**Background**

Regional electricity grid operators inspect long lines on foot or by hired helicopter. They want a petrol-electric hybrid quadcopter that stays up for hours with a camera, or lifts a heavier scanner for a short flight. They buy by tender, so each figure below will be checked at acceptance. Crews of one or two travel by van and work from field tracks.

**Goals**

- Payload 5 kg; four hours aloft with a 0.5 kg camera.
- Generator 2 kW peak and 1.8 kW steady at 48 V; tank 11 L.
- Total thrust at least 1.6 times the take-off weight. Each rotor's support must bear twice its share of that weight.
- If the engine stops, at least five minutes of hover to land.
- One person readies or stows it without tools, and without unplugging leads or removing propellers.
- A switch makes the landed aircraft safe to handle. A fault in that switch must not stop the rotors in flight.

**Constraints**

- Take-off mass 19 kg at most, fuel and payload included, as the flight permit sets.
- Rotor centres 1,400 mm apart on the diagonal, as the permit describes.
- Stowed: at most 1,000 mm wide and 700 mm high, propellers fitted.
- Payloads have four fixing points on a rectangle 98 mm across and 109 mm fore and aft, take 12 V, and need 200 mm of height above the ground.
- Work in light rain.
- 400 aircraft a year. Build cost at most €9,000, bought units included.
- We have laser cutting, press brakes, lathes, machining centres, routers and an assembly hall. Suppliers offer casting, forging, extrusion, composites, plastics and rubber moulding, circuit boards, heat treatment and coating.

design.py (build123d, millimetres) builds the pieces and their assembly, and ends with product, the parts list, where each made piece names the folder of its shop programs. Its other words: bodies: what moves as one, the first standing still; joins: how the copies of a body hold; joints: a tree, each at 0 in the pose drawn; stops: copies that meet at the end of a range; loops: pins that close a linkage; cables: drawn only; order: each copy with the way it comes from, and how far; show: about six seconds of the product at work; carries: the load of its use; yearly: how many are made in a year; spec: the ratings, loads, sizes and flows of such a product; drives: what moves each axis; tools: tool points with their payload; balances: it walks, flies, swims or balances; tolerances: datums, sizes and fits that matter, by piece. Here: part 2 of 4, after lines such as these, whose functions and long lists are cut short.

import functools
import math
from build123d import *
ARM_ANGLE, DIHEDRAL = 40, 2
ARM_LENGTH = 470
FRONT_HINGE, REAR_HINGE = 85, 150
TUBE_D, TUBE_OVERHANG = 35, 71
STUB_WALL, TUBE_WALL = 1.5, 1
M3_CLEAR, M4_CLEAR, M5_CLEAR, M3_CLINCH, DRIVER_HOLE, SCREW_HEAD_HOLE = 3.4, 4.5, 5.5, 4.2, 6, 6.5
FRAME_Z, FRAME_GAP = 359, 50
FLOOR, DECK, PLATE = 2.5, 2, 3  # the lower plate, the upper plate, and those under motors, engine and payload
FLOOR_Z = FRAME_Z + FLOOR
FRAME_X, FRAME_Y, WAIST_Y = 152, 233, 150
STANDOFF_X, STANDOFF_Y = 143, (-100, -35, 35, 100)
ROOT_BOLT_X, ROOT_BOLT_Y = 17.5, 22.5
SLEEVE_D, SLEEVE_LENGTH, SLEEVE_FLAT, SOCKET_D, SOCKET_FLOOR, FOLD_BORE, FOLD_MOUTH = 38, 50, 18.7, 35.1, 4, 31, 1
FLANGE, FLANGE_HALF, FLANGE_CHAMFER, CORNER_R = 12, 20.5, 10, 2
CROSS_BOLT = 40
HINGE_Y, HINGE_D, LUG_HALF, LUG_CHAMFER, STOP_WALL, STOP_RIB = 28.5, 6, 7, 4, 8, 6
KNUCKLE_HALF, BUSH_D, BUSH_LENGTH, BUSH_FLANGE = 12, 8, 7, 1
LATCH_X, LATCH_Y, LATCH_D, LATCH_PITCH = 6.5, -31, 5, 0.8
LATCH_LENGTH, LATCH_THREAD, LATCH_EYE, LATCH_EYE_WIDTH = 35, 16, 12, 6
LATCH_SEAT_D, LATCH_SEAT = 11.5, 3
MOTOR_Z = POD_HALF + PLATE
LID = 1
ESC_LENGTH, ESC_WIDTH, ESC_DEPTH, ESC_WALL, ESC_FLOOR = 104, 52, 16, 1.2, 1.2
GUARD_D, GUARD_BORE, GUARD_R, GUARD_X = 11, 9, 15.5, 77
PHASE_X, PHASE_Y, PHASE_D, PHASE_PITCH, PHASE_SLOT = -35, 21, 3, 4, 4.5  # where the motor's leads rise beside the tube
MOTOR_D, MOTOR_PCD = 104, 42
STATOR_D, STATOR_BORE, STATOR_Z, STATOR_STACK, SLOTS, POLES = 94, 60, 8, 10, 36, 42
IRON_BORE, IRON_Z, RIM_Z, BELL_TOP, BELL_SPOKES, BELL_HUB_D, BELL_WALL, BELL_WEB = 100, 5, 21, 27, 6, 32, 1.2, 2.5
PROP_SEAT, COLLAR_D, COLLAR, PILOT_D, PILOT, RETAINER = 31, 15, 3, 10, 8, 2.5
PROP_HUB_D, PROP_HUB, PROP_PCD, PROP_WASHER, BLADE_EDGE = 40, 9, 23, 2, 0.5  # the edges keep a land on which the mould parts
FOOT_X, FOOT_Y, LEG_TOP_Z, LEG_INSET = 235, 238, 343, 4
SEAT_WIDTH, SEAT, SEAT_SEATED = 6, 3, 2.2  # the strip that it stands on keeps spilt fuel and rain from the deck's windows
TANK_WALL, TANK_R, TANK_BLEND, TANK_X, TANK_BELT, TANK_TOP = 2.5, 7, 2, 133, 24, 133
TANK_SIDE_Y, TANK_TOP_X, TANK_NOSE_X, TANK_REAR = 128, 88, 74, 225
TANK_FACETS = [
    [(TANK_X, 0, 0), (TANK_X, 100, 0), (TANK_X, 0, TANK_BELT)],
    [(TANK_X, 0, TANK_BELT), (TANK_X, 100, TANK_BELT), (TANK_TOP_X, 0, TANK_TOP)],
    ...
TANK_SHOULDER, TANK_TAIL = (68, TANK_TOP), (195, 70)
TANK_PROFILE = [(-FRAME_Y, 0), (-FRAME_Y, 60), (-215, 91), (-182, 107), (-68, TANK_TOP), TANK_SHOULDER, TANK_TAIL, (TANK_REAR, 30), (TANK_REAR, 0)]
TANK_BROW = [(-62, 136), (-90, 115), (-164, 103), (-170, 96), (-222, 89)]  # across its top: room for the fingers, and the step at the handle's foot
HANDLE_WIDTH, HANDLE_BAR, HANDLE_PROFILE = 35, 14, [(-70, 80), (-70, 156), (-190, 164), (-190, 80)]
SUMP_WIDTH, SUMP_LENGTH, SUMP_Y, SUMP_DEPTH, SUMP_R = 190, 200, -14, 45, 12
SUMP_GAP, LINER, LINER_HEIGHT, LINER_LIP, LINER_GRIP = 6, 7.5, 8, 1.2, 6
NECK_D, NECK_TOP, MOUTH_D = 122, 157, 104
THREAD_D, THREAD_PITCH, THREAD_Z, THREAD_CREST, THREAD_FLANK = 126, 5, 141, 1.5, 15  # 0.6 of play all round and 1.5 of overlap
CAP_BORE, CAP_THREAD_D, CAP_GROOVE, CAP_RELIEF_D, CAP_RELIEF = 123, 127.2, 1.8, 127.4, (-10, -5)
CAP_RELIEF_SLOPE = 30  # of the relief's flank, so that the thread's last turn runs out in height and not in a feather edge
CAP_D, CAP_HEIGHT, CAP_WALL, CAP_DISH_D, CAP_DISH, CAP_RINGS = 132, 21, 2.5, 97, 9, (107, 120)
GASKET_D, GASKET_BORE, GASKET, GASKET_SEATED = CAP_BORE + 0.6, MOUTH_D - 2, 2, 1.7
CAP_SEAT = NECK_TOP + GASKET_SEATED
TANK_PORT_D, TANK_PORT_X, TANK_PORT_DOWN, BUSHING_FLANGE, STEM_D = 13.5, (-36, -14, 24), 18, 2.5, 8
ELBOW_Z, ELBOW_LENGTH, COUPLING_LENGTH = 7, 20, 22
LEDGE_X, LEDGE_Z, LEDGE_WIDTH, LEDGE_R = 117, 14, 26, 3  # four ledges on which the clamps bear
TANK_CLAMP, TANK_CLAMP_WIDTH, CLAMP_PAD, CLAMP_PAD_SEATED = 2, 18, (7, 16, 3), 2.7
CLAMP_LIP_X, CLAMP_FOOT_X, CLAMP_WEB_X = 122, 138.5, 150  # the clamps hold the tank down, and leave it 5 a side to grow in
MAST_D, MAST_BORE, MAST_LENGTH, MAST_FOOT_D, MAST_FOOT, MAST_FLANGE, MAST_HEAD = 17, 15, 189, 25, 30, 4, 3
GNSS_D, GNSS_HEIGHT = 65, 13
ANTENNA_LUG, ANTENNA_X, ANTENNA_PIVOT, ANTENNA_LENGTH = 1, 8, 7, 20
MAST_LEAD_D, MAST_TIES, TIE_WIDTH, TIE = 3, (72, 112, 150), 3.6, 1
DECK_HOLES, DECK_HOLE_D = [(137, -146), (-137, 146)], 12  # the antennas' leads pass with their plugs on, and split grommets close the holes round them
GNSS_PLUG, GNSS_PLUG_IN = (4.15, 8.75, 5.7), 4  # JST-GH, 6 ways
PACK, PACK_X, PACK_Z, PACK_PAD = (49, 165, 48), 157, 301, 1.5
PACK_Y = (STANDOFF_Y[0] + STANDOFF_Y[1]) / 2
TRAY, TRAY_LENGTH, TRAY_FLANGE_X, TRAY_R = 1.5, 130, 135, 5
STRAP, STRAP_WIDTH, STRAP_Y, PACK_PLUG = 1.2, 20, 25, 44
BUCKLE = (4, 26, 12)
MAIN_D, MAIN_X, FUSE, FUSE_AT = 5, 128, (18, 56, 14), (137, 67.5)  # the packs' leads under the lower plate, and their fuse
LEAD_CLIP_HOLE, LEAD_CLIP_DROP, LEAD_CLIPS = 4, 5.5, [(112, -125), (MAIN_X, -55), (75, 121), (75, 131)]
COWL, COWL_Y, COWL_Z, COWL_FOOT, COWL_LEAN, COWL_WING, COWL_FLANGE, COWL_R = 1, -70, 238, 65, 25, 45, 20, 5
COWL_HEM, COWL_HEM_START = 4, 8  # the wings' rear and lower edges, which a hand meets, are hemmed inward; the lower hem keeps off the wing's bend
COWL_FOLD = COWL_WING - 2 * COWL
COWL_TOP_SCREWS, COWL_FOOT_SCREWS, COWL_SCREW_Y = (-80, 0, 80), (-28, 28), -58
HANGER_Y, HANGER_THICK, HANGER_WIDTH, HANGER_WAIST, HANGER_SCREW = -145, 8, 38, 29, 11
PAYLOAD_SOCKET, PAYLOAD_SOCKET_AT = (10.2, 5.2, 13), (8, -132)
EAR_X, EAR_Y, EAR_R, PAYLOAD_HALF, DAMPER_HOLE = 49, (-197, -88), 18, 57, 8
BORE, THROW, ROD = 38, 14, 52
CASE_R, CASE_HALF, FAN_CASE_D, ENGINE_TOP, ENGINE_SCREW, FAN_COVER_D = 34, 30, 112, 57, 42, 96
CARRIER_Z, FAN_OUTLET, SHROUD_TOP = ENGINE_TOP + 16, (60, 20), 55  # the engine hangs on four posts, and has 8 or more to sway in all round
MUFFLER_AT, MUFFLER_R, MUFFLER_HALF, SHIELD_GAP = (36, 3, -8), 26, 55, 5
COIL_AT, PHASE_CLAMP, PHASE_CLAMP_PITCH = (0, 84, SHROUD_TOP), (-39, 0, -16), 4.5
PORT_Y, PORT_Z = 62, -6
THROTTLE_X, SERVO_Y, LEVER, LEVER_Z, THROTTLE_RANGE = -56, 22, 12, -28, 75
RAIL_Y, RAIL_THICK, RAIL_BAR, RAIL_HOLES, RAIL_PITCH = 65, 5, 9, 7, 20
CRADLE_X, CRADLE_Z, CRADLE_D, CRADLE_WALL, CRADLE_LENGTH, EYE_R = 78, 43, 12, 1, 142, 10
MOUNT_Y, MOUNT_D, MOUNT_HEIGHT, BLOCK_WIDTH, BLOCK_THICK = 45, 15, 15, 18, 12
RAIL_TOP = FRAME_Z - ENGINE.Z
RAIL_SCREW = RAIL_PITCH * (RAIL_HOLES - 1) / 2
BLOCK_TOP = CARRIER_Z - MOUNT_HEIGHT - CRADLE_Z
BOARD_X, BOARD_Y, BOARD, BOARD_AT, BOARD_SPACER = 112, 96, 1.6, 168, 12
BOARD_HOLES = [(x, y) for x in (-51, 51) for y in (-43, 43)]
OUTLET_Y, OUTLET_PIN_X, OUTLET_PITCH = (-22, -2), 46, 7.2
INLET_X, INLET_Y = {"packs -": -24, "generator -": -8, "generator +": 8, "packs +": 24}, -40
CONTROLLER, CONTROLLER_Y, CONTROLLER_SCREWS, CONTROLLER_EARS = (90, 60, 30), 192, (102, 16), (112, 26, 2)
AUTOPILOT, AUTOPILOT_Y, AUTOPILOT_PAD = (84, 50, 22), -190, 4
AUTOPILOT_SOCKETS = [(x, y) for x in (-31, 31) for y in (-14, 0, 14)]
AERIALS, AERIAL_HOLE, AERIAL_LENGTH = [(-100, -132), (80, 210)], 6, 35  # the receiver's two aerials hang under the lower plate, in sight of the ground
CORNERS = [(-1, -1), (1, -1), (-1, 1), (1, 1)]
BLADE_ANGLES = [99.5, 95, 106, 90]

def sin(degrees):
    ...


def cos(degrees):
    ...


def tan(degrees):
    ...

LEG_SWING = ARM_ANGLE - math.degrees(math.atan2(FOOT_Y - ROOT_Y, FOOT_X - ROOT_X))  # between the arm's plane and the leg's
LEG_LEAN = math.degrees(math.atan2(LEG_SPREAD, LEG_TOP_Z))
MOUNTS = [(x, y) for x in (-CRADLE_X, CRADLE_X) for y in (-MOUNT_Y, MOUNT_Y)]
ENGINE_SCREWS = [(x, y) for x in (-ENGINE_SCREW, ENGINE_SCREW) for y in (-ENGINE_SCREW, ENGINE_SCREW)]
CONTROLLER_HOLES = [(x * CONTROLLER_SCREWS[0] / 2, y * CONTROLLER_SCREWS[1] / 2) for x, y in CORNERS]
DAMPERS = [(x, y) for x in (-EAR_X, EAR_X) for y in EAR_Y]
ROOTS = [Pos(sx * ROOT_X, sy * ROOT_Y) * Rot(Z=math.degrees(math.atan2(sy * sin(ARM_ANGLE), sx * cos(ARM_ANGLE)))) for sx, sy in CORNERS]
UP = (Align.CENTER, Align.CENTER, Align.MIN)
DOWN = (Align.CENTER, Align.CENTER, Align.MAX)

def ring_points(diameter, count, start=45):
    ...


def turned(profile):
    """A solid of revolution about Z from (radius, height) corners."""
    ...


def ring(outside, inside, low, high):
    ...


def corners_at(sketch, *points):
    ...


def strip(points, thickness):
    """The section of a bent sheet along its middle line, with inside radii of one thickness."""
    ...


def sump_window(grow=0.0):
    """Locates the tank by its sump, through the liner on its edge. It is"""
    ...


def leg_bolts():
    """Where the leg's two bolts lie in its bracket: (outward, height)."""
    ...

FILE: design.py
# ---------------------------------------------------------------- tank

def thread_ridge(crest_d, crest, root_d, start, half_turns):
    """A right-hand ridge with a crest of that width; it begins on the -Y side, at the height given."""
    root = crest / 2 + (crest_d - root_d) / 2 * tan(THREAD_FLANK)
    with BuildPart() as half_turn:
        with BuildSketch(Plane.XZ):
            Polygon((root_d / 2, -root), (crest_d / 2, -crest / 2), (crest_d / 2, crest / 2), (root_d / 2, root), align=None)
        sweep(path=Edge.make_helix(THREAD_PITCH, THREAD_PITCH / 2, crest_d / 2), is_frenet=True)
    return [Pos(Z=start + k * THREAD_PITCH / 2) * Rot(Z=180 * k - 90) * half_turn.part for k in range(half_turns)]


@functools.cache
def tank_body(inset):
    """The tank's outside, or with inset the room inside it. Its underside is at Z = 0."""
    middle = Vector(0, 0, TANK_TOP / 2)
    facets = [[(s * x, y, z) for x, y, z in facet] for facet in TANK_FACETS for s in (-1, 1)]
    facets += [[(0, *a), (0, *b), (1, *a)] for a, b in zip(TANK_PROFILE, TANK_PROFILE[1:] + TANK_PROFILE[:1])]
    with BuildPart() as shell:
        with Locations(middle):
            Box(600, 600, 600)
        for a, b, c in ([Vector(p) for p in facet] for facet in facets):
            normal = (b - a).cross(c - a).normalized()
            inward = normal if normal.dot(middle - a) > 0 else -normal
            split(bisect_by=Plane(a + inward * TANK_R, z_dir=inward), keep=Keep.TOP)
        with BuildSketch(Plane.YZ):
            Polygon(*TANK_BROW[::-1], (TANK_BROW[0][0], 2 * TANK_TOP), (TANK_BROW[-1][0], 2 * TANK_TOP), align=None)
            offset(amount=TANK_R, kind=Kind.INTERSECTION)
        extrude(amount=TANK_X, both=True, mode=Mode.SUBTRACT)
        offset(amount=TANK_R - inset, kind=Kind.ARC)
    with BuildPart() as handle:
        with BuildSketch(Plane.YZ) as loop:
            Polygon(*HANDLE_PROFILE, align=None)
            offset(amount=-inset, kind=Kind.INTERSECTION)
            fillet(loop.vertices().sort_by(Axis.Y)[2:], TANK_R + 1 - inset)
            with BuildSketch(mode=Mode.SUBTRACT) as opening:
                Polygon(*[(y, z - 2 * HANDLE_BAR * (z < TANK_TOP)) for y, z in HANDLE_PROFILE], align=None)
                offset(amount=inset - HANDLE_BAR, kind=Kind.INTERSECTION)
                fillet(opening.vertices().sort_by(Axis.Y)[2:], TANK_R + inset)
        extrude(amount=HANDLE_WIDTH / 2 - inset, both=True)
        fillet(handle.edges().filter_by(lambda e: abs(e.center().X) > 1 and e.center().Z > HANDLE_PROFILE[0][1] + TANK_R), TANK_R - 1 - inset)
    with BuildPart() as sump:
        with Locations((0, SUMP_Y, inset - SUMP_DEPTH)):
            Box(SUMP_WIDTH - 2 * inset, SUMP_LENGTH - 2 * inset, SUMP_DEPTH + 30, align=UP)
        fillet(sump.edges(), SUMP_R - inset)
    with BuildPart() as neck:
        with Locations((0, 0, NECK_TOP - inset)):
            Cylinder(NECK_D / 2 - inset, 50, align=DOWN)
        fillet(neck.edges().sort_by(Axis.Z)[-1], 4 - inset)
    with BuildPart() as recess:
        with Locations((LEDGE_X - inset, 0, LEDGE_Z - inset)):
            Box(40, LEDGE_WIDTH + 2 * inset, 70, align=(Align.MIN, Align.CENTER, Align.MIN))
        fillet(recess.edges(), LEDGE_R + inset)
    with BuildPart() as body:
        add(shell.part)
        for sx, sy in CORNERS:
            with Locations(Pos(Y=sy * STANDOFF_Y[-1]) * Rot(Z=90 - 90 * sx)):
                add(recess.part, mode=Mode.SUBTRACT)
            fillet(body.edges(Select.NEW), LEDGE_R - inset)
        for lump, blend in ((handle, TANK_BLEND), (neck, TANK_BLEND), (sump, 0)):
            add(lump.part)
            if blend + inset:
                fillet(body.edges(Select.NEW), blend + inset)
        if not inset:
            add(thread_ridge(THREAD_D, THREAD_CREST, NECK_D - 0.4, THREAD_Z, 4))
    return body.part


def tank_ports():
    """On the slope behind the neck, with Y down the slope."""
    slope = math.degrees(math.atan2(TANK_SHOULDER[1] - TANK_TAIL[1], TANK_TAIL[0] - TANK_SHOULDER[0]))
    return [Pos(x, *TANK_SHOULDER) * Rot(X=-slope) * Pos(Y=TANK_PORT_DOWN) for x in TANK_PORT_X]


def make_tank():
    with BuildPart() as tank:
        add(tank_body(0))
        add(tank_body(TANK_WALL), mode=Mode.SUBTRACT)
        with Locations((0, 0, NECK_TOP)):
            Cylinder(MOUTH_D / 2, 10, mode=Mode.SUBTRACT)
        with Locations(tank_ports()):
            Cylinder(TANK_PORT_D / 2, 4 * TANK_WALL, mode=Mode.SUBTRACT)
    return tank.part


def cap_blank():
    """As moulded, with its gasket face at Z = 0 and a lead-in at its mouth."""
    neck, skirt, dish, low = CAP_BORE / 2, CAP_WALL - CAP_HEIGHT, CAP_DISH_D / 2, CAP_WALL - CAP_DISH
    with BuildPart() as cap:
        with BuildSketch(Plane.XZ) as section:
            Polygon((0, low), (dish - 4, low), (dish, CAP_WALL), (CAP_D / 2 - 0.4, CAP_WALL), (CAP_D / 2, skirt), (CAP_RELIEF_D / 2, skirt), (neck + 0.2, skirt + 2), (neck, 0),
                    (dish + 1.7, 0), (dish - 2.3, low - CAP_WALL), (0, low - CAP_WALL), align=None)
            fillet(corners_at(section, (dish - 4, low), (dish, CAP_WALL), (CAP_D / 2 - 0.4, CAP_WALL), (dish - 2.3, low - CAP_WALL)), 3.5)
            with Locations([(d / 2, CAP_WALL - 0.7) for d in CAP_RINGS]):
                Circle(1.5)
        revolve(axis=Axis.Z)
    return cap.part


def cap_groove_z():
    """Where the groove of the tightened cap passes its -Y side: its lower flank bears on the neck's ridge."""
    play = CAP_GROOVE + (CAP_THREAD_D - THREAD_D) * tan(THREAD_FLANK) - THREAD_CREST
    return THREAD_Z - CAP_SEAT + play / 2 - 0.05


def make_filler_cap():
    (low, high), inner, outer = CAP_RELIEF, CAP_BORE / 2 - 1, CAP_RELIEF_D / 2
    with BuildPart() as cap:
        add(cap_blank())
        add(turned([(inner, low - (outer - inner) * tan(CAP_RELIEF_SLOPE)), (outer, low), (outer, high), (inner, high)]), mode=Mode.SUBTRACT)
        add(thread_ridge(CAP_THREAD_D, CAP_GROOVE, CAP_BORE - 1, cap_groove_z() - THREAD_PITCH, 6), mode=Mode.SUBTRACT)
    return cap.part


def make_cap_gasket():
    return ring(GASKET_D, GASKET_BORE, 0, GASKET)


def tank_clamp_line():
    """Out along the deck, up at its edge and in over the tank's ledge; X counts from the screw."""
    web, lip = CLAMP_WEB_X - STANDOFF_X, SEAT_SEATED + LEDGE_Z + CLAMP_PAD_SEATED + TANK_CLAMP / 2
    return [(CLAMP_FOOT_X - STANDOFF_X, TANK_CLAMP / 2), (web, TANK_CLAMP / 2), (web, lip), (CLAMP_LIP_X - STANDOFF_X, lip)]


def make_tank_clamp():
    with BuildPart() as clamp:
        with BuildSketch(Plane.XZ):
            add(strip(tank_clamp_line(), TANK_CLAMP))
        extrude(amount=TANK_CLAMP_WIDTH / 2, both=True)
        Cylinder(M3_CLEAR / 2, 10, mode=Mode.SUBTRACT)
        with Locations((0, 0, tank_clamp_line()[-1][1])):  # passes the screw and its driver
            Cylinder(SCREW_HEAD_HOLE / 2, 2 * TANK_CLAMP, mode=Mode.SUBTRACT)
    return clamp.part


# ---------------------------------------------------------------- mast, trays, cowl, payload bracket

def make_mast_foot():
    with BuildPart() as foot:
        with BuildSketch():
            SlotCenterToCenter(2 * ROOT_BOLT_X, 11)
            Circle(MAST_FOOT_D / 2)
            fillet(vertices().filter_by(lambda v: abs(v.X) < MAST_FOOT_D / 2 and abs(v.Y) > 1), 4.5)
            with GridLocations(2 * ROOT_BOLT_X, 0, 2, 1):
                Circle(M4_CLEAR / 2, mode=Mode.SUBTRACT)
        extrude(amount=MAST_FLANGE)
        Cylinder(MAST_FOOT_D / 2, MAST_FOOT, align=UP)
        add(turned([(0, MAST_FLANGE), (MAST_D / 2 + 0.05, MAST_FLANGE), (MAST_D / 2 + 0.05, MAST_FOOT - 0.5), (MAST_D / 2 + 0.55, MAST_FOOT), (0, MAST_FOOT)]), mode=Mode.SUBTRACT)
    return foot.part


def make_mast():
    return ring(MAST_D, MAST_BORE, 0, MAST_LENGTH)


def mast_head_profile():
    return [(MAST_BORE / 2 - 0.55, -12), (MAST_BORE / 2 - 0.05, -11.5), (MAST_BORE / 2 - 0.05, 0), (12, 0), (15, MAST_HEAD - 1), (15, MAST_HEAD)]


def make_mast_head():
    return turned([(0, -12), *mast_head_profile(), (0, MAST_HEAD)])


def tray_line():
    """Flange under the lower plate, web and shelf; X and Z are the frame's, from its underside."""
    web, shelf = PACK_X - PACK_PAD - TRAY / 2, PACK_Z - PACK_PAD - FRAME_Z - TRAY / 2
    return [(TRAY_FLANGE_X, -TRAY / 2), (web, -TRAY / 2), (web, shelf), (PACK_X + PACK[0], shelf)]


def tray_openings():
    """The straps' slots and the windows in the web, and the windows in the shelf: centre, sizes and radius. They are"""
    slots = [(s * STRAP_Y, PACK_Z + PACK[2] - FRAME_Z + STRAP / 2, STRAP_WIDTH + 3.5, 2.5, 1) for s in (-1, 1)]
    row = (-40, 0, 40)
    return slots + [(y, PACK_Z + PACK[2] / 2 - FRAME_Z, 30, 26, 5) for y in row], [(PACK_X + PACK[0] / 2 + 2, y, 26, 30, 5) for y in row]


def make_battery_tray():
    with BuildPart() as tray:
        with BuildSketch(Plane.XZ):
            add(strip(tray_line(), TRAY))
        extrude(amount=TRAY_LENGTH / 2, both=True)
        fillet(tray.edges().filter_by(Axis.Z).group_by(Axis.X)[-1], TRAY_R)
        for plane, openings in zip((Plane.YZ.offset(PACK_X), Plane.XY.offset(PACK_Z - PACK_PAD - FRAME_Z)), tray_openings()):
            with BuildSketch(plane):
                for u, v, *sizes in openings:
                    with Locations((u, v)):
                        RectangleRounded(*sizes)
            extrude(amount=-3 * TRAY, mode=Mode.SUBTRACT)
        with Locations([(STANDOFF_X, y - PACK_Y, 0) for y in STANDOFF_Y[:2]]):
            Cylinder(M3_CLEAR / 2, 10, mode=Mode.SUBTRACT)
    return tray.part


def cowl_panel():
    """The flat of the cowl's face, and for each of its edges the flange: from, to, length."""
    low, high = 2 * COWL, FRAME_Z - COWL_Z - 2 * COWL
    foot, top = (COWL_FOOT - 2 * COWL + z * tan(COWL_LEAN) for z in (low, high))
    corners = [Vector(-foot, low), Vector(foot, low), Vector(top, high), Vector(-top, high)]
    flanges = []
    for k, (length, gap) in enumerate(((COWL_FLANGE, 26), (COWL_FOLD, 3), (COWL_FLANGE, 28), (COWL_FOLD, 3))):  # the gaps at their ends leave room for the brake's punch
        a, b = corners[k], corners[(k + 1) % 4]
        along = (b - a).normalized()
        flanges.append((a + along * gap, b - along * gap, length))
    return corners, flanges


def cowl_hems(a, b):
    """A wing's two hems, behind and below: the middle of the fold, the way to the edge, and the length. X runs along the wing from its middle, Y back from the face."""
    half, down, end = (b - a).length / 2, math.copysign(1, a.Y - b.Y), COWL_FOLD - COWL_R
    return [(Vector(0, COWL_FOLD), Vector(0, 1), 2 * (half - COWL_R)), (Vector(down * half, (COWL_HEM_START + end) / 2), Vector(down, 0), end - COWL_HEM_START)]


def make_cowl():
    """Lies on its face, with Y up the face and the flanges along Z."""
    corners, flanges = cowl_panel()
    with BuildPart() as cowl:
        with BuildSketch():
            Polygon(*corners, align=None)
        extrude(amount=COWL)
        for a, b, length in flanges:
            along = (b - a).normalized()
            outward = along.cross(Vector(0, 0, 1))
            with BuildSketch(Plane((a + b) / 2, x_dir=outward, z_dir=-along)):
                add(strip([(-1, COWL / 2), (1.5 * COWL, COWL / 2), (1.5 * COWL, length)], COWL))
            extrude(amount=(b - a).length / 2, both=True)
        fillet(cowl.edges().group_by(Axis.Z)[-1].sort_by(SortBy.LENGTH)[:4], COWL_R)
        for a, b, _ in flanges[1::2]:
            wing = Plane((a + b) / 2, x_dir=b - a, z_dir=(b - a).cross(Vector(0, 0, 1)))
            for middle, edge, length in cowl_hems(a, b):
                toward = wing.x_dir * edge.X + wing.y_dir * edge.Y
                with BuildSketch(Plane(wing.from_local_coords(middle), x_dir=wing.z_dir, z_dir=wing.z_dir.cross(toward))):
                    Circle(2 * COWL)
                    Circle(COWL, mode=Mode.SUBTRACT)
                    Rectangle(4 * COWL, 2 * COWL, align=(Align.CENTER, Align.MAX), mode=Mode.SUBTRACT)
                    with Locations((-1.5 * COWL, 0)):
                        Rectangle(COWL, COWL_HEM, align=(Align.CENTER, Align.MAX))
                extrude(amount=length / 2, both=True)
        for d, y, row in ((M3_CLEAR, 0, COWL_FOOT_SCREWS), (M3_CLINCH, FRAME_Z - COWL_Z, COWL_TOP_SCREWS)):
            with Locations([(x, y, COWL_SCREW_Y - COWL_Y) for x in row]):
                Cylinder(d / 2, 4 * COWL, rotation=(90, 0, 0), mode=Mode.SUBTRACT)
    return cowl.part


def make_payload_hanger():
    height = FRAME_Z - COWL_Z
    edge = [(HANGER_WIDTH / 2, 0), (HANGER_WIDTH / 2, 36), (HANGER_WAIST / 2, 46), (HANGER_WAIST / 2, 68), (HANGER_WIDTH / 2, 78), (HANGER_WIDTH / 2, height)]
    with BuildPart() as hanger:
        with BuildSketch() as plan:
            Polygon(*edge, *[(-x, y) for x, y in edge[::-1]], align=None)
            fillet(plan.vertices().filter_by(lambda v: 1 < v.Y < height - 1), 12)
        extrude(amount=HANGER_THICK / 2, both=True)
        with BuildSketch(Plane.XY.offset(HANGER_THICK / 2)):  # lightened from behind
            with Locations((0, height / 2)):
                RectangleRounded(HANGER_WAIST - 7, height - 36, 5)
        extrude(amount=2 - HANGER_THICK, mode=Mode.SUBTRACT)
        with Locations([(s * HANGER_SCREW, y, 0) for s in (-1, 1) for y in (0, height)]):
            Cylinder(2, 2 * 11, rotation=(90, 0, 0), mode=Mode.SUBTRACT)
            Cylinder(1.65, 2 * 14, rotation=(90, 0, 0), mode=Mode.SUBTRACT)
    return hanger.part


def make_payload_plate():
    with BuildPart() as plate:
        with BuildSketch() as plan:
            with Locations((0, EAR_Y[0])):
                Rectangle(2 * PAYLOAD_HALF, COWL_Y + COWL_FLANGE - EAR_Y[0], align=(Align.CENTER, Align.MIN))
            with Locations(DAMPERS):
                Circle(EAR_R)
            fillet(plan.vertices().filter_by(lambda v: abs(v.X) < PAYLOAD_HALF + 0.1), 8)
            with Locations(DAMPERS):
                Circle(DAMPER_HOLE / 2, mode=Mode.SUBTRACT)
            with Locations([(s * HANGER_SCREW, HANGER_Y) for s in (-1, 1)]):
                Circle(M4_CLEAR / 2, mode=Mode.SUBTRACT)
            with Locations(PAYLOAD_SOCKET_AT):
                RectangleRounded(PAYLOAD_SOCKET[0] + 0.1, PAYLOAD_SOCKET[1] + 0.1, 2.3, mode=Mode.SUBTRACT)
            with Locations([(x, COWL_SCREW_Y) for x in COWL_FOOT_SCREWS]):
                Circle(M3_CLEAR / 2, mode=Mode.SUBTRACT)
        extrude(amount=PLATE)
    return plate.part


# ---------------------------------------------------------------- generator cradle and power board

def make_cradle_rail():
    """Lies flat; Y counts up from the tubes."""
    top, outer, inner = RAIL_TOP - CRADLE_Z, CRADLE_X + EYE_R, CRADLE_X - 2
    with BuildPart() as rail:
        with BuildSketch() as plan:
            Polygon((-outer, 0), (-inner, 0), (-inner, top - RAIL_BAR), (inner, top - RAIL_BAR), (inner, 0), (outer, 0), (outer, top), (-outer, top), align=None)
            with GridLocations(2 * CRADLE_X, 0, 2, 1):
                Circle(EYE_R)
            fillet(plan.vertices().filter_by(lambda v: v.Y > 1), 5)
            with GridLocations(2 * CRADLE_X, 0, 2, 1):
                Circle(CRADLE_D / 2 + 0.025, mode=Mode.SUBTRACT)
        extrude(amount=RAIL_THICK / 2, both=True)
        with Locations([(RAIL_PITCH * k - RAIL_SCREW, top, 0) for k in range(RAIL_HOLES)]):
            Cylinder(1.5, 2 * RAIL_BAR, rotation=(90, 0, 0), mode=Mode.SUBTRACT)
        with Locations([(s * CRADLE_X, -EYE_R, 0) for s in (-1, 1)]):
            Cylinder(1.5, EYE_R, rotation=(90, 0, 0), mode=Mode.SUBTRACT)
    return rail.part


def make_cradle_tube():
    return ring(CRADLE_D, CRADLE_D - 2 * CRADLE_WALL, -CRADLE_LENGTH / 2, CRADLE_LENGTH / 2)


def make_mount_block():
    with BuildPart() as block:
        with BuildSketch() as plan:
            with Locations((0, -EYE_R - 1)):
                Rectangle(BLOCK_WIDTH, BLOCK_TOP + EYE_R + 1, align=(Align.CENTER, Align.MIN))
            chamfer(plan.vertices().group_by(Axis.Y)[0], 4)
            Circle(CRADLE_D / 2 + 0.025, mode=Mode.SUBTRACT)
        extrude(amount=BLOCK_THICK / 2, both=True)
        Cylinder(2, 2 * BLOCK_TOP, rotation=(90, 0, 0), mode=Mode.SUBTRACT)
    return block.part


def make_carrier_plate():
    with BuildPart() as plate:
        with BuildSketch() as plan:
            Rectangle(2 * CRADLE_X + BLOCK_WIDTH + 2, 2 * MOUNT_Y + BLOCK_WIDTH)
            with GridLocations(2 * CRADLE_X + BLOCK_WIDTH, 0, 2, 1):
                Rectangle(44, 2 * MOUNT_Y - 32, mode=Mode.SUBTRACT)
            fillet(plan.vertices(), 8)
            Circle(FAN_COVER_D / 2 - 6, mode=Mode.SUBTRACT)
            with Locations(MOUNTS):
                Circle(M4_CLEAR / 2, mode=Mode.SUBTRACT)
            with Locations(ENGINE_SCREWS):
                Circle(M5_CLEAR / 2, mode=Mode.SUBTRACT)
        extrude(amount=PLATE)
    return plate.part


def make_power_board():
    with BuildPart() as board:
        with BuildSketch():
            Rectangle(BOARD_X, BOARD_Y)
            with Locations(BOARD_HOLES):
                Circle(1.6, mode=Mode.SUBTRACT)
            with Locations([(x, INLET_Y) for x in INLET_X.values()]):
                Circle(2.2, mode=Mode.SUBTRACT)
            with Locations([(s * OUTLET_PIN_X, y + t * OUTLET_PITCH / 2) for y in OUTLET_Y for s, t in CORNERS]):
                Circle(1.35, mode=Mode.SUBTRACT)
        extrude(amount=BOARD)
    return board.part


# ---------------------------------------------------------------- standard parts

PITCH = {3: 0.5, 4: 0.7, 5: 0.8, 6: 1, 8: 1.25}


def hexagon(across, low, high, bore=0):
    with BuildPart() as part:
        with BuildSketch(Plane.XY.offset(low)):
            RegularPolygon(across / 2, 6, major_radius=False)
            if bore:
                Circle(bore / 2, mode=Mode.SUBTRACT)
        extrude(amount=high - low)
    return part.part


def screw(d, length, head, key, key_floor):
    with BuildPart() as part:
        add(turned([(0, -length), (0.38 * d, -length), (d / 2, 0.12 * d - length), (d / 2, 0), *head, (0, head[-1][1])]))
        add(hexagon(key, key_floor, 2 * d), mode=Mode.SUBTRACT)
    return part.part


def cap_screw(d, length):
    """ISO 4762"""
    r, key = {3: (2.75, 2.5), 4: (3.5, 3), 5: (4.25, 4)}[d]
    return screw(d, length, [(r, 0), (r, 0.9 * d), (0.9 * r, d)], key, 0.45 * d)


def button_screw(d, length):
    """ISO 7380"""
    r, high, key = 0.95 * d, 0.55 * d, {3: 2, 4: 2.5, 5: 3}[d]
    return screw(d, length, [(r, 0), (r, 0.15 * high), (0.91 * r, 0.4 * high), (0.45 * r, high)], key, 0.4 * high)


def set_screw(d, length):
    """ISO 4026"""
    with BuildPart() as part:
        add(turned([(0, -length), (0.33 * d, -length), (d / 2, 0.17 * d - length), (d / 2, 0), (0, 0)]))
        add(hexagon(d / 2, -d / 2, 0), mode=Mode.SUBTRACT)
    return part.part


def lock_nut(d):
    """ISO 10511"""
    across, body, high = {3: (5.5, 2.4, 4), 4: (7, 3.2, 5), 5: (8, 4.7, 6.2)}[d]
    with BuildPart() as nut:
        add(hexagon(across, 0, body, d))
        add(turned([(d / 2, body), (0.47 * across, body), (0.4 * across, high), (d / 2, high)]))
    return nut.part


def dowel(d, length):
    """ISO 2338"""
    return turned([(0, 0), (0.4 * d, 0), (d / 2, 0.1 * d), (d / 2, length - 0.1 * d), (0.4 * d, length), (0, length)])


def make_latch_bolt():
    """DIN 444 B, about its eye, with its shank toward -X."""
    r = LATCH_D / 2
    with BuildPart() as bolt:
        Sphere(LATCH_EYE / 2)
        Box(2 * LATCH_EYE, 2 * LATCH_EYE, LATCH_EYE_WIDTH, mode=Mode.INTERSECT)
        add(turned([(0, 0), (r, 0), (r, LATCH_LENGTH - 0.6), (r - 0.6, LATCH_LENGTH), (0, LATCH_LENGTH)]), rotation=(0, -90, 0))
        Cylinder(r + 0.015, LATCH_EYE, mode=Mode.SUBTRACT)
    return bolt.part


def clinch_nut():
    """Self-clinching M3"""
    return turned([(1.5, -0.9), (M3_CLINCH / 2, -0.9), (M3_CLINCH / 2, 0), (3.15, 0), (3.15, 1.5), (1.5, 1.5)])


def broaching_nut():
    """M3 for laminate; its splined shank is drawn at the splines' root."""
    return turned([(1.5, -1.5), (M3_CLINCH / 2 + 0.02, -1.5), (M3_CLINCH / 2 + 0.02, 0), (2.8, 0), (2.8, 1.5), (1.5, 1.5)])


def make_hinge_bush():
    r, bore = BUSH_D / 2, HINGE_D / 2 + 0.01
    return turned([(bore, -BUSH_LENGTH), (r - 0.3, -BUSH_LENGTH), (r, 0.5 - BUSH_LENGTH), (r, 0), (6, 0), (6, BUSH_FLANGE), (bore + 0.7, BUSH_FLANGE), (bore, BUSH_FLANGE - 0.7)])


def make_rubber_mount():
    with BuildPart() as mount:
        add(turned([(0, -6), (2, -6), (2, 0), (MOUNT_D / 2, 0), (MOUNT_D / 2, 2), (MOUNT_D / 2 - 1.5, MOUNT_HEIGHT / 2), (MOUNT_D / 2, MOUNT_HEIGHT - 2),
                    (MOUNT_D / 2, MOUNT_HEIGHT), (2, MOUNT_HEIGHT), (2, MOUNT_HEIGHT - 7), (0, MOUNT_HEIGHT - 7)]))
    return mount.part


def make_payload_damper():
    """Its wide flange and steel cap lie on the plate, and take the head of the payload's screw; the lip below only keeps it in its hole."""
    r = DAMPER_HOLE / 2
    return turned([(2, -1.2), (r - 0.3, -1.2), (r + 0.8, 0), (r, 0), (r, PLATE), (r + 2.5, PLATE), (r + 2, PLATE + 3), (r + 2, PLATE + 4), (2, PLATE + 4)])


# ---------------------------------------------------------------- bought units

def wound_stator(outside, bore, low, stack, slots, overhang):
    """Yoke, coils on their teeth, and the teeth's shoes."""
    yoke, shoe = bore / 2 + 4, outside / 2 - 1.5
    with BuildPart() as stator:
        add(ring(2 * yoke, bore, low, low + stack))
        add(ring(outside, 2 * shoe, low, low + stack))
        with BuildPart(mode=Mode.PRIVATE) as coil:
            with BuildSketch(Plane.YZ.offset(yoke - 0.5)):
                with Locations((0, low + stack / 2)):
                    SlotOverall(stack + 2 * overhang, 5.6 * yoke / slots, rotation=90)
            extrude(amount=shoe - yoke + 0.7)
        with PolarLocations(0, slots):
            add(coil.part)
    return stator.part


def make_motor_stator():
    return wound_stator(STATOR_D, STATOR_BORE, STATOR_Z, STATOR_STACK, SLOTS, 3.5)


def make_magnet_ring():
    with BuildPart() as rotor:
        add(ring(MOTOR_D, IRON_BORE, IRON_Z, RIM_Z))
        with BuildSketch(Plane.XY.offset(STATOR_Z - 0.5)):
            with PolarLocations(STATOR_D / 2 + 0.5, POLES):
                Rectangle(3, 6, align=(Align.MIN, Align.CENTER))
        extrude(amount=STATOR_STACK + 1)
    return rotor.part


def make_esc_board():
    """Transistors on a thermal pad, the board, two capacitors and the processor."""
    with BuildPart() as board:
        Box(60, 36, 2, align=UP)
        with Locations((0, 0, 2)):
            Box(82, 46, 1.6, align=UP)
        with Locations((8, -15, 8), (8, 15, 8)):
            Cylinder(5, 26, rotation=(0, 90, 0))
        with Locations((-22, -6, 3.6)):
            Box(10, 10, 1.5, align=UP)
    return board.part


def make_tube_plug():
    """Its ribs are 0.6 over the tube's bore, and its hole is 0.4 under the conduit."""
    bore, r = GUARD_D / 2 - 0.2, TUBE_D / 2 - TUBE_WALL + 0.3
    return turned([(bore, -2), (r - 2, -2), (r - 2, -7), (r - 0.9, -7), (r, -6), (r, 0), (TUBE_D / 2, 0), (TUBE_D / 2 - 1, 2), (bore, 2)])


def grommet(sheet):
    """Lines the slot for a motor's leads, in a sheet of that thickness."""
    with BuildPart() as liner:
        for low, high, width in ((-1, 0, PHASE_SLOT + 2), (0, sheet, PHASE_SLOT), (sheet, sheet + 1, PHASE_SLOT + 2)):
            with BuildSketch(Plane.XY.offset(low)):
                SlotCenterToCenter(2 * PHASE_PITCH, width)
                SlotCenterToCenter(2 * PHASE_PITCH, PHASE_D + 0.2, mode=Mode.SUBTRACT)
            extrude(amount=high - low)
    return liner.part


def make_lead_grommet():
    return grommet(LID)


def make_plate_grommet():
    return grommet(PLATE)


def make_deck_grommet():
    """Split, so that it goes round a lead whose plug has passed the hole. The deck's top is at Z = 0."""
    r, bore = DECK_HOLE_D / 2, MAST_LEAD_D / 2 + 0.1
    with BuildPart() as liner:
        add(turned([(bore, -DECK - 1.5), (r, -DECK - 1.5), (r + 1, -DECK), (r, -DECK), (r, 0), (r + 2, 0), (r + 1.5, 1.5), (bore, 1.5)]))
        Box(DECK_HOLE_D, 0.2, 4 * DECK, align=(Align.MIN, Align.CENTER, Align.CENTER), mode=Mode.SUBTRACT)
    return liner.part

def make_lead_guard():
    """The loop of conduit from the tube's mouth back to the speed controller."""
    with BuildPart() as guard:
        with BuildLine(Plane.XZ):
            Line((TUBE_OVERHANG - 5, 0), (GUARD_X, 0))
            ThreePointArc((GUARD_X, 0), (GUARD_X + GUARD_R, -GUARD_R), (GUARD_X, -2 * GUARD_R))
            Line((GUARD_X, -2 * GUARD_R), (ESC_LENGTH / 2 - 3, -2 * GUARD_R))
        with BuildSketch(Plane.YZ.offset(TUBE_OVERHANG - 5)):
            Circle(GUARD_D / 2)
            Circle(GUARD_BORE / 2, mode=Mode.SUBTRACT)
        sweep()
    return guard.part


def rounded_box(x, y, z, radius):
    with BuildPart() as box:
        Box(x, y, z, align=UP)
        fillet(box.edges().filter_by(Axis.Z), radius)
    return box.part


def make_battery():
    with BuildPart() as pack:
        Box(*PACK, align=UP)
        fillet(pack.edges(), 3)
    return pack.part


def make_battery_strap():
    """Round pack, shelf and web; X and Z count from the pack's inner bottom edge."""
    width, height = PACK[0] + PACK_PAD + TRAY, PACK[2] + PACK_PAD + TRAY
    with BuildPart() as strap:
        with BuildSketch(Plane.XZ):
            with Locations((PACK[0] - width / 2, PACK[2] - height / 2)):
                RectangleRounded(width + 2 * STRAP, height + 2 * STRAP, STRAP + 0.1)
                RectangleRounded(width, height, 0.1, mode=Mode.SUBTRACT)
        extrude(amount=STRAP_WIDTH / 2, both=True)
        with BuildSketch(Plane.YZ.offset(PACK[0] + STRAP / 2)):  # its buckle, low on the outer side
            with Locations((0, BUCKLE[2] / 2 - PACK_PAD)):
                RectangleRounded(*BUCKLE[1:], 3)
                RectangleRounded(STRAP_WIDTH + 1, BUCKLE[2] - 6, 1, mode=Mode.SUBTRACT)
        extrude(amount=BUCKLE[0])
    return strap.part


def make_pack_plug():
    return turned([(0, 0), (3, 0), (5, 6), (5, 20), (5.5, 20), (5.5, 26), (5, 26), (5, PACK_PLUG - 6), (3, PACK_PLUG), (0, PACK_PLUG)])


def make_lead_clip():
    """Hangs from Z = 0 by a split barb; the lead runs along Y."""
    r = LEAD_CLIP_HOLE / 2
    with BuildPart() as clip:
        Box(9, 8, LEAD_CLIP_DROP + MAIN_D / 2 + 1.5, align=DOWN)
        with Locations((0, 0, -LEAD_CLIP_DROP)):
            Cylinder(MAIN_D / 2, 8, rotation=(90, 0, 0), mode=Mode.SUBTRACT)
        add(turned([(0, 0), (r, 0), (r, FLOOR), (r + 0.4, FLOOR), (r - 0.6, FLOOR + 2.5), (0, FLOOR + 2.5)]))
        Box(1.4, 8, FLOOR + 3, align=UP, mode=Mode.SUBTRACT)
    return clip.part


def make_receiver_aerial():
    """Hangs from Z = 0 by its rubber base."""
    r = AERIAL_HOLE / 2
    return turned([(0, -AERIAL_LENGTH), (1.5, -AERIAL_LENGTH), (2.5, -8), (r + 2, -3), (r + 2, 0), (r, 0), (r, FLOOR), (r + 0.7, FLOOR), (r - 1, FLOOR + 2.5), (0, FLOOR + 2.5)])


def make_mast_tie():
    """Round the mast and the lead that lies on its +X side."""
    beside = (MAST_D + MAST_LEAD_D) / 2
    with BuildPart() as tie:
        with BuildSketch():
            for grow, mode in ((TIE, Mode.ADD), (0, Mode.SUBTRACT)):
                lead_r, mast_r = MAST_LEAD_D / 2 + grow, MAST_D / 2 + grow
                wrap = math.degrees(math.acos((mast_r - lead_r) / beside))
                Circle(mast_r, mode=mode)
                Polygon((0, 0), *[(x + r * cos(wrap), s * r * sin(wrap)) for x, r, s in ((0, mast_r, -1), (beside, lead_r, -1), (beside, lead_r, 1), (0, mast_r, 1))], align=None, mode=mode)
                with Locations((beside, 0)):
                    Circle(lead_r, mode=mode)
        extrude(amount=TIE_WIDTH / 2, both=True)
        with Locations((beside + MAST_LEAD_D / 2 + TIE / 2, 0, 0)):
            Box(4, 5, TIE_WIDTH + 2, align=(Align.MIN, Align.CENTER, Align.CENTER))
    return tie.part


def make_gnss_antenna():
    r = GNSS_D / 2
    with BuildPart() as puck:
        with BuildSketch(Plane.XZ):
            with BuildLine():
                Polyline((0, GNSS_HEIGHT), (0, 0), (r - 12, 0))
                ThreePointArc((r - 12, 0), (r - 4, 2), (r, 7))
                ThreePointArc((r, 7), (r - 2, 9.5), (r - 6, 11))
                RadiusArc((r - 6, 11), (0, GNSS_HEIGHT), -180)
            make_face()
        revolve(axis=Axis.Z)
    return puck.part


def make_antenna_base():
    """A swivel's fork, with a lug that goes under a cross bolt's head."""
    with BuildPart() as base:
        with BuildSketch():
            with Locations((-ANTENNA_X / 2, 0)):
                SlotCenterToCenter(ANTENNA_X, 7)
            with Locations((-ANTENNA_X, 0)):
                Circle(M3_CLEAR / 2, mode=Mode.SUBTRACT)
        extrude(amount=ANTENNA_LUG)
        Cylinder(3.5, 3.5, align=UP)
        with Locations((0, -2.2, 0), (0, 2.2, 0)):
            Box(4, 1.3, ANTENNA_PIVOT + 2.5, align=UP)
        with Locations((0, 0, ANTENNA_PIVOT)):
            Cylinder(1.03, 8, rotation=(90, 0, 0), mode=Mode.SUBTRACT)
    return base.part


def make_telemetry_antenna():
    """About its swivel."""
    with BuildPart() as whip:
        add(turned([(0, 4), (2.8, 4), (2.8, 8), (4, 10), (4, ANTENNA_LENGTH - 2), (2.5, ANTENNA_LENGTH), (0, ANTENNA_LENGTH)]))
        with Locations((0, 0, -2)):
            Box(4, 3, 6, align=UP)
        Cylinder(1, 5.7, rotation=(90, 0, 0))
    return whip.part


def signal_plug(play=0.0):
    """JST-GH with its latch, from the socket's floor; with play, the socket."""
    x, y, z = GNSS_PLUG
    with BuildPart() as plug:
        Box(x + play, y + play, z, align=UP)
        with BuildSketch(Plane.XZ):
            Polygon((0, 1), (x / 2 + play, 1), (x / 2 + 0.3 + play, 2.5 + play), (0, 2.5 + play), align=None)
        extrude(amount=1.5 + play, both=True)
    return plug.part


def make_flight_controller():
    x, y, z = AUTOPILOT
    with BuildPart() as unit:
        add(rounded_box(x, y, z - 8, 5))
        with Locations((0, 0, z - 8)):
            add(rounded_box(38, 38, 8, 4))
        with Locations([(*socket, z - 8 - GNSS_PLUG_IN) for socket in AUTOPILOT_SOCKETS]):
            add(signal_plug(0.06), mode=Mode.SUBTRACT)
    return unit.part


def make_generator_controller():
    """Hangs from Z = 0 by two ears. On its rear face: starter port, 48 V outlet, two data ports, four lamps."""
    x, y, z = CONTROLLER
    with BuildPart() as unit:
        with Locations((0, 0, -z)):
            add(rounded_box(x, y, z, 6))
        with Locations([(k * 6, 0, -z) for k in range(-5, 6)]):
            Box(3, y, 4, align=UP, mode=Mode.SUBTRACT)
        with BuildSketch(Plane((0, y / 2, -12), x_dir=(1, 0, 0), z_dir=(0, -1, 0))):
            for at, width, height in ((-26, 20, 9), (-4, 11, 6), (12, 11, 5), (27, 11, 5)):
                with Locations((at, 2)):
                    RectangleRounded(width, height, 1.5)
            with Locations([(8 + 7 * k, -7) for k in range(4)]):
                Circle(1.5)
        extrude(amount=4, mode=Mode.SUBTRACT)
        with Locations((0, 0, -CONTROLLER_EARS[2])):
            add(rounded_box(*CONTROLLER_EARS, 4))
        with Locations(CONTROLLER_HOLES):
            Cylinder(M3_CLEAR / 2, CONTROLLER_EARS[2], align=DOWN, mode=Mode.SUBTRACT)
    return unit.part


def make_stop_switch():
    with BuildPart() as switch:
        Box(21, 15, 2, align=UP)
        Box(19, 12.7, 11, align=DOWN)
        with Locations((-3.5, 0, -11), (3.5, 0, -11)):
            Box(0.8, 4.8, 6.1, align=DOWN)
        with BuildSketch(Plane.XZ):
            Polygon((-8.3, 2), (8.3, 2), (8.3, 5.1), (-8.3, 3.1), align=None)
        extrude(amount=5, both=True)
    return switch.part


def make_outlet_socket():
    """AMASS XT60PW-F, its mouth toward +X."""
    with BuildPart() as socket:
        Box(BOARD_X / 2 - OUTLET_PIN_X + 3, 15.5, 8.2, align=(Align.MAX, Align.CENTER, Align.MIN))
        with Locations((0, 0, 1)):
            Box(7, 13.5, 6.2, align=(Align.MIN, Align.CENTER, Align.MIN))
    return socket.part


def make_arm_plug():
    """AMASS XT60-M"""
    with BuildPart() as plug:
        Box(16, 15.5, 8.2, align=(Align.MIN, Align.CENTER, Align.MIN))
        with Locations((0, 0, 1)):
            Box(7, 13.46, 6.18, align=(Align.MIN, Align.CENTER, Align.MIN), mode=Mode.SUBTRACT)
    return plug.part


def make_tank_seat():
    """Laid in a ring under the flat of the tank's underside."""
    side = [(TANK_NOSE_X, -FRAME_Y), (TANK_X, -TANK_SIDE_Y), (TANK_X, TANK_SIDE_Y), (TANK_NOSE_X, TANK_REAR)]
    with BuildPart() as seat:
        for inset, mode in ((0, Mode.ADD), (SEAT_WIDTH, Mode.SUBTRACT)):
            with BuildSketch() as plan:
                Polygon(*side, *[(-x, y) for x, y in side[::-1]], align=None)
                offset(amount=-TANK_R - inset, kind=Kind.INTERSECTION)
                fillet(plan.vertices(), 20 - inset)
            extrude(amount=SEAT, mode=mode)
    return seat.part


def make_sump_liner():
    """An edge trim that grips the deck's window, with its sponge bead toward the sump. The deck's top is at Z = 0."""
    with BuildPart() as liner:
        for grow, low, high, mode in ((0, LINER_LIP - LINER_HEIGHT, LINER_LIP, Mode.ADD), (LINER_GRIP, -DECK - LINER_LIP, LINER_LIP, Mode.ADD),
                                      (-LINER, LINER_LIP - LINER_HEIGHT, LINER_LIP, Mode.SUBTRACT)):
            with BuildSketch(Plane.XY.offset(low)):
                add(sump_window(grow))
            extrude(amount=high - low, mode=mode)
        chamfer(liner.faces().sort_by(Axis.Z)[-1].inner_wires()[0].edges(), 2)
        with BuildSketch():
            add(sump_window(LINER_GRIP))
            add(sump_window(), mode=Mode.SUBTRACT)
        extrude(amount=-DECK, mode=Mode.SUBTRACT)
    return liner.part


def make_tank_bushing():
    """Its flange lies on the tank at Z = 0. The stem that is pushed through it squeezes it against the hole's wall."""
    r, bore, inside = TANK_PORT_D / 2, STEM_D / 2 - 0.3, -TANK_WALL
    return turned([(bore, inside - 3), (r - 1, inside - 3), (r + 0.8, inside), (r, inside), (r, 0), (r + 2.5, 0), (r + 2.5, BUSHING_FLANGE), (bore, BUSHING_FLANGE)])


def stem_profile():
    """Up through a bushing, whose top is at Z = 0, from the barb under it."""
    r, barb = STEM_D / 2, -BUSHING_FLANGE - TANK_WALL - 3
    return [(r - 1, barb - 3), (r + 0.5, barb), (r, barb), (r, 0)]


def make_fuel_fitting():
    """An elbow with a barb for 3 mm hose inside the tank, and a valved socket along Y."""
    end = stem_profile()[0][1]
    with BuildPart() as elbow:
        add(turned([(1, end - 8), (1.7, end - 8), (2.3, end - 4), (1.8, end - 4), (1.8, end), *stem_profile(), (7, 0), (7, 2 * ELBOW_Z - 1), (0, 2 * ELBOW_Z), (0, ELBOW_Z + 1), (1, ELBOW_Z + 1)]))
        with Locations(Pos(Z=ELBOW_Z) * Rot(X=-90)):
            add(ring(11, 2, 3, ELBOW_LENGTH))
            Cylinder(1, ELBOW_LENGTH, align=UP, mode=Mode.SUBTRACT)
            add(ring(6, 2, ELBOW_LENGTH - 10, ELBOW_LENGTH), mode=Mode.SUBTRACT)
        with Locations((0, ELBOW_LENGTH - 4, ELBOW_Z + 5)):  # the latch's button
            Box(7, 6, 2.5, align=UP)
    return elbow.part


def make_fuel_coupling():
    """The valved plug on a hose's end, from the socket's mouth."""
    end = COUPLING_LENGTH
    return turned([(1, -10), (2.97, -10), (2.97, 0), (5, 0), (5, end - 10), (1.8, end - 8), (1.8, end - 4), (2.3, end - 4), (1.7, end), (1, end)])


def make_fuel_filter():
    return turned([(0, 0), (7, 0), (7, 20), (4, 23), (2, 23), (2, 30), (0, 30)])


def make_tank_vent():
    """A standpipe with a two-way valve under its hood: air enters at 0.5 kPa as the fuel is drawn, and vapour leaves at 2 kPa as the tank warms.
    That lifts the cap with 17 N; with a full tank on it, the sump's floor then sinks 2 of the 9 that it has free."""
    with BuildPart() as vent:
        add(turned([(1, stem_profile()[0][1]), *stem_profile(), (6, 0), (6, 2), (4, 2), (4, 11), (7, 11), (7, 7), (8, 7), (8, 12), (6, 14), (0, 14), (0, 10), (1, 10)]))
        with Locations((0, 0, 9)):
            Cylinder(0.75, 9, rotation=(90, 0, 0), mode=Mode.SUBTRACT)
    return vent.part


# The generator set, piece by piece

def make_crankcase():
    fan, post = FAN_CASE_D / 2, -58
    with BuildPart() as case:
        add(turned([(0, post), (15, post), (15, -CASE_HALF - 4), (CASE_R, -CASE_HALF), (CASE_R, CASE_HALF), (fan, CASE_HALF), (fan, ENGINE_TOP), (fan - 12, ENGINE_TOP),
                    (fan - 12, ENGINE_TOP - 2), (fan - 2, ENGINE_TOP - 2), (fan - 2, CASE_HALF + 3), (0, CASE_HALF + 3)]))
        Box(52, CASE_R, 52, align=(Align.CENTER, Align.MIN, Align.CENTER))
        with Locations([(x, y, CARRIER_Z) for x, y in ENGINE_SCREWS]):
            Cylinder(5.5, CARRIER_Z - ENGINE_TOP + 16, align=DOWN)
            Cylinder(2.5, 12, align=DOWN, mode=Mode.SUBTRACT)
        half = [(26, 13), (14, 13), (14, 21), (11, 21), (11, 27), (6.5, 27), (6.5, 60), (0, 60)]
        add(turned([*[(r, -z) for r, z in half[::-1]], *half]), mode=Mode.SUBTRACT)
        Cylinder(BORE / 2, CASE_R, rotation=(-90, 0, 0), align=UP, mode=Mode.SUBTRACT)
        with Locations((0, fan, CASE_HALF + 3)):  # cooling air leaves toward the cylinder
            Box(FAN_OUTLET[0], 24, FAN_OUTLET[1], align=UP, mode=Mode.SUBTRACT)
    return case.part


def make_cylinder():
    crown = THROW + ROD + 17
    with BuildPart() as cylinder:
        with Locations((0, CASE_R, 0)):
            Cylinder(BORE / 2 + 4, crown + 13 - CASE_R, rotation=(-90, 0, 0), align=UP)
            Box(52, 5, 52, align=(Align.CENTER, Align.MIN, Align.CENTER))
        for y in range(CASE_R + 12, crown + 14, 6):
            with BuildSketch(Plane.XZ.offset(-y)):
                RectangleRounded(60, 56, 10)
            extrude(amount=2)
        with Locations((0, PORT_Y, PORT_Z)):
            Box(64, 22, 24)
            Cylinder(6.5, 64, rotation=(0, 90, 0), mode=Mode.SUBTRACT)
        Cylinder(BORE / 2, crown, rotation=(-90, 0, 0), align=UP, mode=Mode.SUBTRACT)
        Cylinder(5, crown + 13, rotation=(-90, 0, 0), align=UP, mode=Mode.SUBTRACT)
    return cylinder.part


def make_crankshaft():
    with BuildPart() as crank:
        add(turned([(0, -72), (6, -72), (6, -13), (8, -13), (8, -12), (22, -12), (22, -5), (0, -5)]))
        add(turned([(0, 5), (22, 5), (22, 12), (8, 12), (8, 13), (6, 13), (6, 54), (0, 54)]))
        with Locations((0, THROW, 0)):
            Cylinder(6, 10)
    return crank.part


def make_connecting_rod():
    with BuildPart() as rod:
        with BuildSketch():
            Rectangle(8, ROD, align=(Align.CENTER, Align.MIN))
            Circle(10)
            Circle(6.02, mode=Mode.SUBTRACT)
            with Locations((0, ROD)):
                Circle(7)
                Circle(4.52, mode=Mode.SUBTRACT)
        extrude(amount=4.9, both=True)
    return rod.part


def make_piston():
    """About its wrist pin, with the ring's two edges."""
    r = BORE / 2 - 0.03
    with BuildPart() as piston:
        add(turned([(r - 2, -13), (r, -13), (r, 9), (r - 0.3, 9), (r - 0.3, 9.3), (r, 9.3), (r, 11), (r - 0.3, 11), (r - 0.3, 14), (0, 15.5), (0, 10), (r - 2, 10)]), rotation=(-90, 0, 0))
        Cylinder(4.5, BORE - 3)
        with Locations((0, 0, 11.25), (0, 0, -11.25)):
            Cylinder(6.5, 12.5)
    return piston.part


def make_flywheel():
    with BuildPart() as wheel:
        add(turned([(6, 35), (44, 35), (44, 43), (11, 43), (11, 52), (6, 52)]))
        with BuildSketch(Plane.XY.offset(43)):
            with PolarLocations(32, 14):
                Rectangle(21, 2, rotation=20)
        extrude(amount=10)
    return wheel.part


def make_fan_cover():
    r = FAN_COVER_D / 2
    with BuildPart() as cover:
        add(turned([(r - 3, 0), (r, 0), (r, 5), (r - 6, 12), (0, 12), (0, 10.5), (r - 7, 10.5), (r - 3, 5)]))
        with Locations([point for d, count in ((34, 8), (52, 12), (70, 16)) for point in ring_points(d, count)]):
            Cylinder(3.5, 30, mode=Mode.SUBTRACT)
    return cover.part


def make_cylinder_shroud():
    """Takes the fan's air over the cylinder and down between its fins, and is open below."""
    start, end, low, wall = 44, THROW + ROD + 32, -28, 1.5
    with BuildPart() as shroud:
        for inset, mode in ((0, Mode.ADD), (wall, Mode.SUBTRACT)):
            with BuildSketch(Plane.XZ.offset(-start)) as section:
                with Locations((0, low)):
                    Rectangle(FAN_OUTLET[0] + 2 * (wall - inset), SHROUD_TOP - low - inset, align=(Align.CENTER, Align.MIN))
                fillet(section.vertices().group_by(Axis.Y)[-1], 4 - inset)
            extrude(amount=start - end + inset, mode=mode)
        with Locations((0, 0, CASE_HALF)):
            Cylinder(FAN_CASE_D / 2, ENGINE_TOP, align=UP, mode=Mode.SUBTRACT)
        with Locations((0, PORT_Y, PORT_Z)):
            Box(80, 23, 25, mode=Mode.SUBTRACT)
        with Locations((0, end, 0)):
            Cylinder(9, 10, rotation=(90, 0, 0), mode=Mode.SUBTRACT)
    return shroud.part


def make_phase_clamp():
    """Holds the generator's three leads against the crankcase, clear of the rotor's rim."""
    with BuildPart() as clamp:
        with Locations(PHASE_CLAMP):
            Box(9, 4 * PHASE_CLAMP_PITCH, 12)
            with Locations((5, 0, 0)):
                Box(6, 4 * PHASE_CLAMP_PITCH, 12)
            with GridLocations(0, PHASE_CLAMP_PITCH, 1, 3):
                Cylinder(1.8, 12, mode=Mode.SUBTRACT)
        Cylinder(CASE_R, 2 * CASE_HALF, mode=Mode.SUBTRACT)
    return clamp.part


def make_generator_stator():
    return wound_stator(80, 30, -56, 14, 18, 4)


def make_generator_rotor():
    with BuildPart() as rotor:
        add(turned([(6, -70), (14, -70), (14, -67), (45, -67), (48, -64), (48, -38), (44, -38), (44, -41), (40.6, -41), (40.6, -57), (44, -57), (44, -63), (10, -63), (10, -60), (6, -60)]))
        with Locations([(x, y, -65) for x, y in ring_points(58, 6)]):
            Cylinder(10, 6, mode=Mode.SUBTRACT)
    return rotor.part


def make_carburettor():
    """About the throttle's spindle, with its spacer, diaphragm cover, primer bulb, two nipples and the servo's seat."""
    with BuildPart() as carburettor:
        Box(30, 34, 34)
        with Locations((15, 0, 0)):
            Box(-THROTTLE_X - 47, 26, 26, align=(Align.MIN, Align.CENTER, Align.CENTER))
        with Locations((0, 17, 0)):
            Cylinder(13, 3, rotation=(-90, 0, 0), align=UP)
            Sphere(9)
        with Locations((-11, 17, 12), (-11, 17, -12)):
            Cylinder(1.8, 10, rotation=(-90, 0, 0), align=UP)
        with Locations((0, -17, -2)):
            Box(12, PORT_Y - SERVO_Y - 34, 16, align=(Align.CENTER, Align.MAX, Align.CENTER))
        Cylinder(6.5, 60, rotation=(0, 90, 0), mode=Mode.SUBTRACT)
        Cylinder(2.03, 40, mode=Mode.SUBTRACT)
    return carburettor.part


def lever_arm():
    """A lever along X with a pin below it, at the link's height."""
    with BuildPart() as lever:
        with BuildSketch(Plane.XY.offset(1.2)):
            SlotCenterPoint((LEVER / 2, 0), (LEVER, 0), 7)
        extrude(amount=2)
        with Locations((LEVER, 0, -2)):
            Cylinder(1.5, 3.2, align=UP)
            Cylinder(2.3, 0.8, align=UP)
    return lever.part


def make_throttle():
    with BuildPart() as throttle:
        add(lever_arm())
        add(turned([(0, 3), (3.5, 3), (3.5, PORT_Z - LEVER_Z - 17.1), (2, PORT_Z - LEVER_Z - 17.1), (2, PORT_Z - LEVER_Z + 17.1), (3.5, PORT_Z - LEVER_Z + 17.1),
                    (3.5, PORT_Z - LEVER_Z + 18), (0, PORT_Z - LEVER_Z + 18)]))
        with Locations(Pos(0, 0, PORT_Z - LEVER_Z) * Rot(Z=THROTTLE_RANGE / 2 + 8)):
            Cylinder(6.3, 0.8, rotation=(0, 90, 0))
    return throttle.part


def make_servo_case():
    with BuildPart() as case:
        with Locations((0, 5.5, 6)):
            Box(12, 23, 24, align=UP)
        Cylinder(2.53, 14, align=UP, mode=Mode.SUBTRACT)
    return case.part


def make_servo_horn():
    with BuildPart() as horn:
        add(lever_arm())
        add(turned([(0, 3), (3.5, 3), (3.5, 5.9), (2.5, 5.9), (2.5, 13.9), (0, 13.9)]))
    return horn.part


def make_throttle_link():
    with BuildPart() as link:
        with BuildSketch():
            SlotCenterToCenter(PORT_Y - SERVO_Y, 6, rotation=90)
            with GridLocations(0, PORT_Y - SERVO_Y, 1, 2):
                Circle(1.53, mode=Mode.SUBTRACT)
        extrude(amount=1, both=True)
    return link.part


def make_air_filter():
    return turned([(6.5, 0), (19, 0), (19, 4), (22, 6), (22, 30), (18, 35), (0, 35), (0, 28), (6.5, 28)])


def make_muffler():
    """About the exhaust port's face: header, can and tail pipe."""
    with BuildPart() as muffler:
        for inset, mode in ((0, Mode.ADD), (1, Mode.SUBTRACT)):
            r, end = MUFFLER_R - inset, MUFFLER_HALF - inset
            with Locations(MUFFLER_AT):
                add(turned([(0, -end), (r - 8, -end), (r, 6 - end), (r, end - 6), (r - 8, end), (0, end)]), rotation=(90, 0, 0), mode=mode)
            Cylinder(9 - 2.5 * inset, 20, rotation=(0, 90, 0), align=UP, mode=mode)
            with Locations((36, 40, -20)):
                Cylinder(8 - inset, 52, rotation=(-150, 0, 0), align=UP, mode=mode)
    return muffler.part


def make_muffler_shield():
    """About the can's axis: a bright sheet on two feet, between the can and the cradle."""
    r = MUFFLER_R + SHIELD_GAP
    with BuildPart() as shield:
        with BuildSketch(Plane.XZ):
            Circle(r + 0.5)
            Circle(r, mode=Mode.SUBTRACT)
            Polygon((0, 0), (2 * r, 0), (2 * r, 2 * r), (-2 * r, 2 * r), align=None, mode=Mode.INTERSECT)
        extrude(amount=MUFFLER_HALF, both=True)
        with Locations([(0, s * 40, MUFFLER_R) for s in (-1, 1)]):
            Cylinder(3, SHIELD_GAP + 0.2, align=UP)
    return shield.part


def make_spark_plug():
    """M10 x 1, with its cap"""
    with BuildPart() as plug:
        add(turned([(0, -12), (5, -12), (5, 0), (7, 0), (7, 4), (4.5, 10), (4.5, 18), (7.5, 18), (7.5, 44), (5, 48), (0, 48)]))
        add(hexagon(16, 4, 10))
    return plug.part


# ---------------------------------------------------------------- where things stand

OVER = Rot(X=180)
ALONG_X, ALONG_Y = Rot(Y=90), Rot(X=-90)
HANDS = [sx * sy for sx, sy in CORNERS]  # 1: the rotor turns counter-clockwise and the hinge is on the arm's right
HINGES = [FRONT_HINGE, FRONT_HINGE, REAR_HINGE, REAR_HINGE]
CLAMPS = [Pos(Z=FLOOR_Z + FRAME_GAP / 2) * root for root in ROOTS]
ARMS = [clamp * Rot(Y=-DIHEDRAL) for clamp in CLAMPS]
FOLDS = [arm * Pos(X=hinge) * Rot(X=90 + 90 * hand) for arm, hinge, hand in zip(ARMS, HINGES, HANDS)]
PINS = [fold * Pos(Y=HINGE_Y) for fold in FOLDS]
LATCHES = [fold * Pos(LATCH_X, LATCH_Y) for fold in FOLDS]
KNOBS = [fold * Pos(LATCH_SEAT - FLANGE, LATCH_Y) * Rot(Y=-90) for fold in FOLDS]
BOLTS = [arm * Pos(X=hinge + side * CROSS_BOLT) for arm, hinge in zip(ARMS, HINGES) for side in (-1, 1)]
ANTENNA_BOLT = 4
ANTENNA = BOLTS[ANTENNA_BOLT] * Pos(ANTENNA_X, 0, SLEEVE_FLAT)
PODS = [arm * Pos(X=ARM_LENGTH) for arm in ARMS]
MOTORS = [pod * Pos(Z=MOTOR_Z) for pod in PODS]
ROTORS = [motor * Rot(Z=angle) for motor, angle in zip(MOTORS, BLADE_ANGLES)]
PROPS = [rotor * Pos(Z=PROP_SEAT + PROP_HUB / 2) for rotor in ROTORS]
BRACKETS = [Pos(Z=FRAME_Z) * root * Rot(Z=-hand * LEG_SWING) for root, hand in zip(ROOTS, HANDS)]
LEGS = [bracket * Pos(-LEG_INSET, 0, LEG_TOP_Z - FRAME_Z) * Rot(Y=-LEG_LEAN) for bracket in BRACKETS]
LEG_BOLTS = [bracket * Pos(x, 0, z) * Rot(X=-90 * hand) for bracket, hand in zip(BRACKETS, HANDS) for x, z in leg_bolts()]
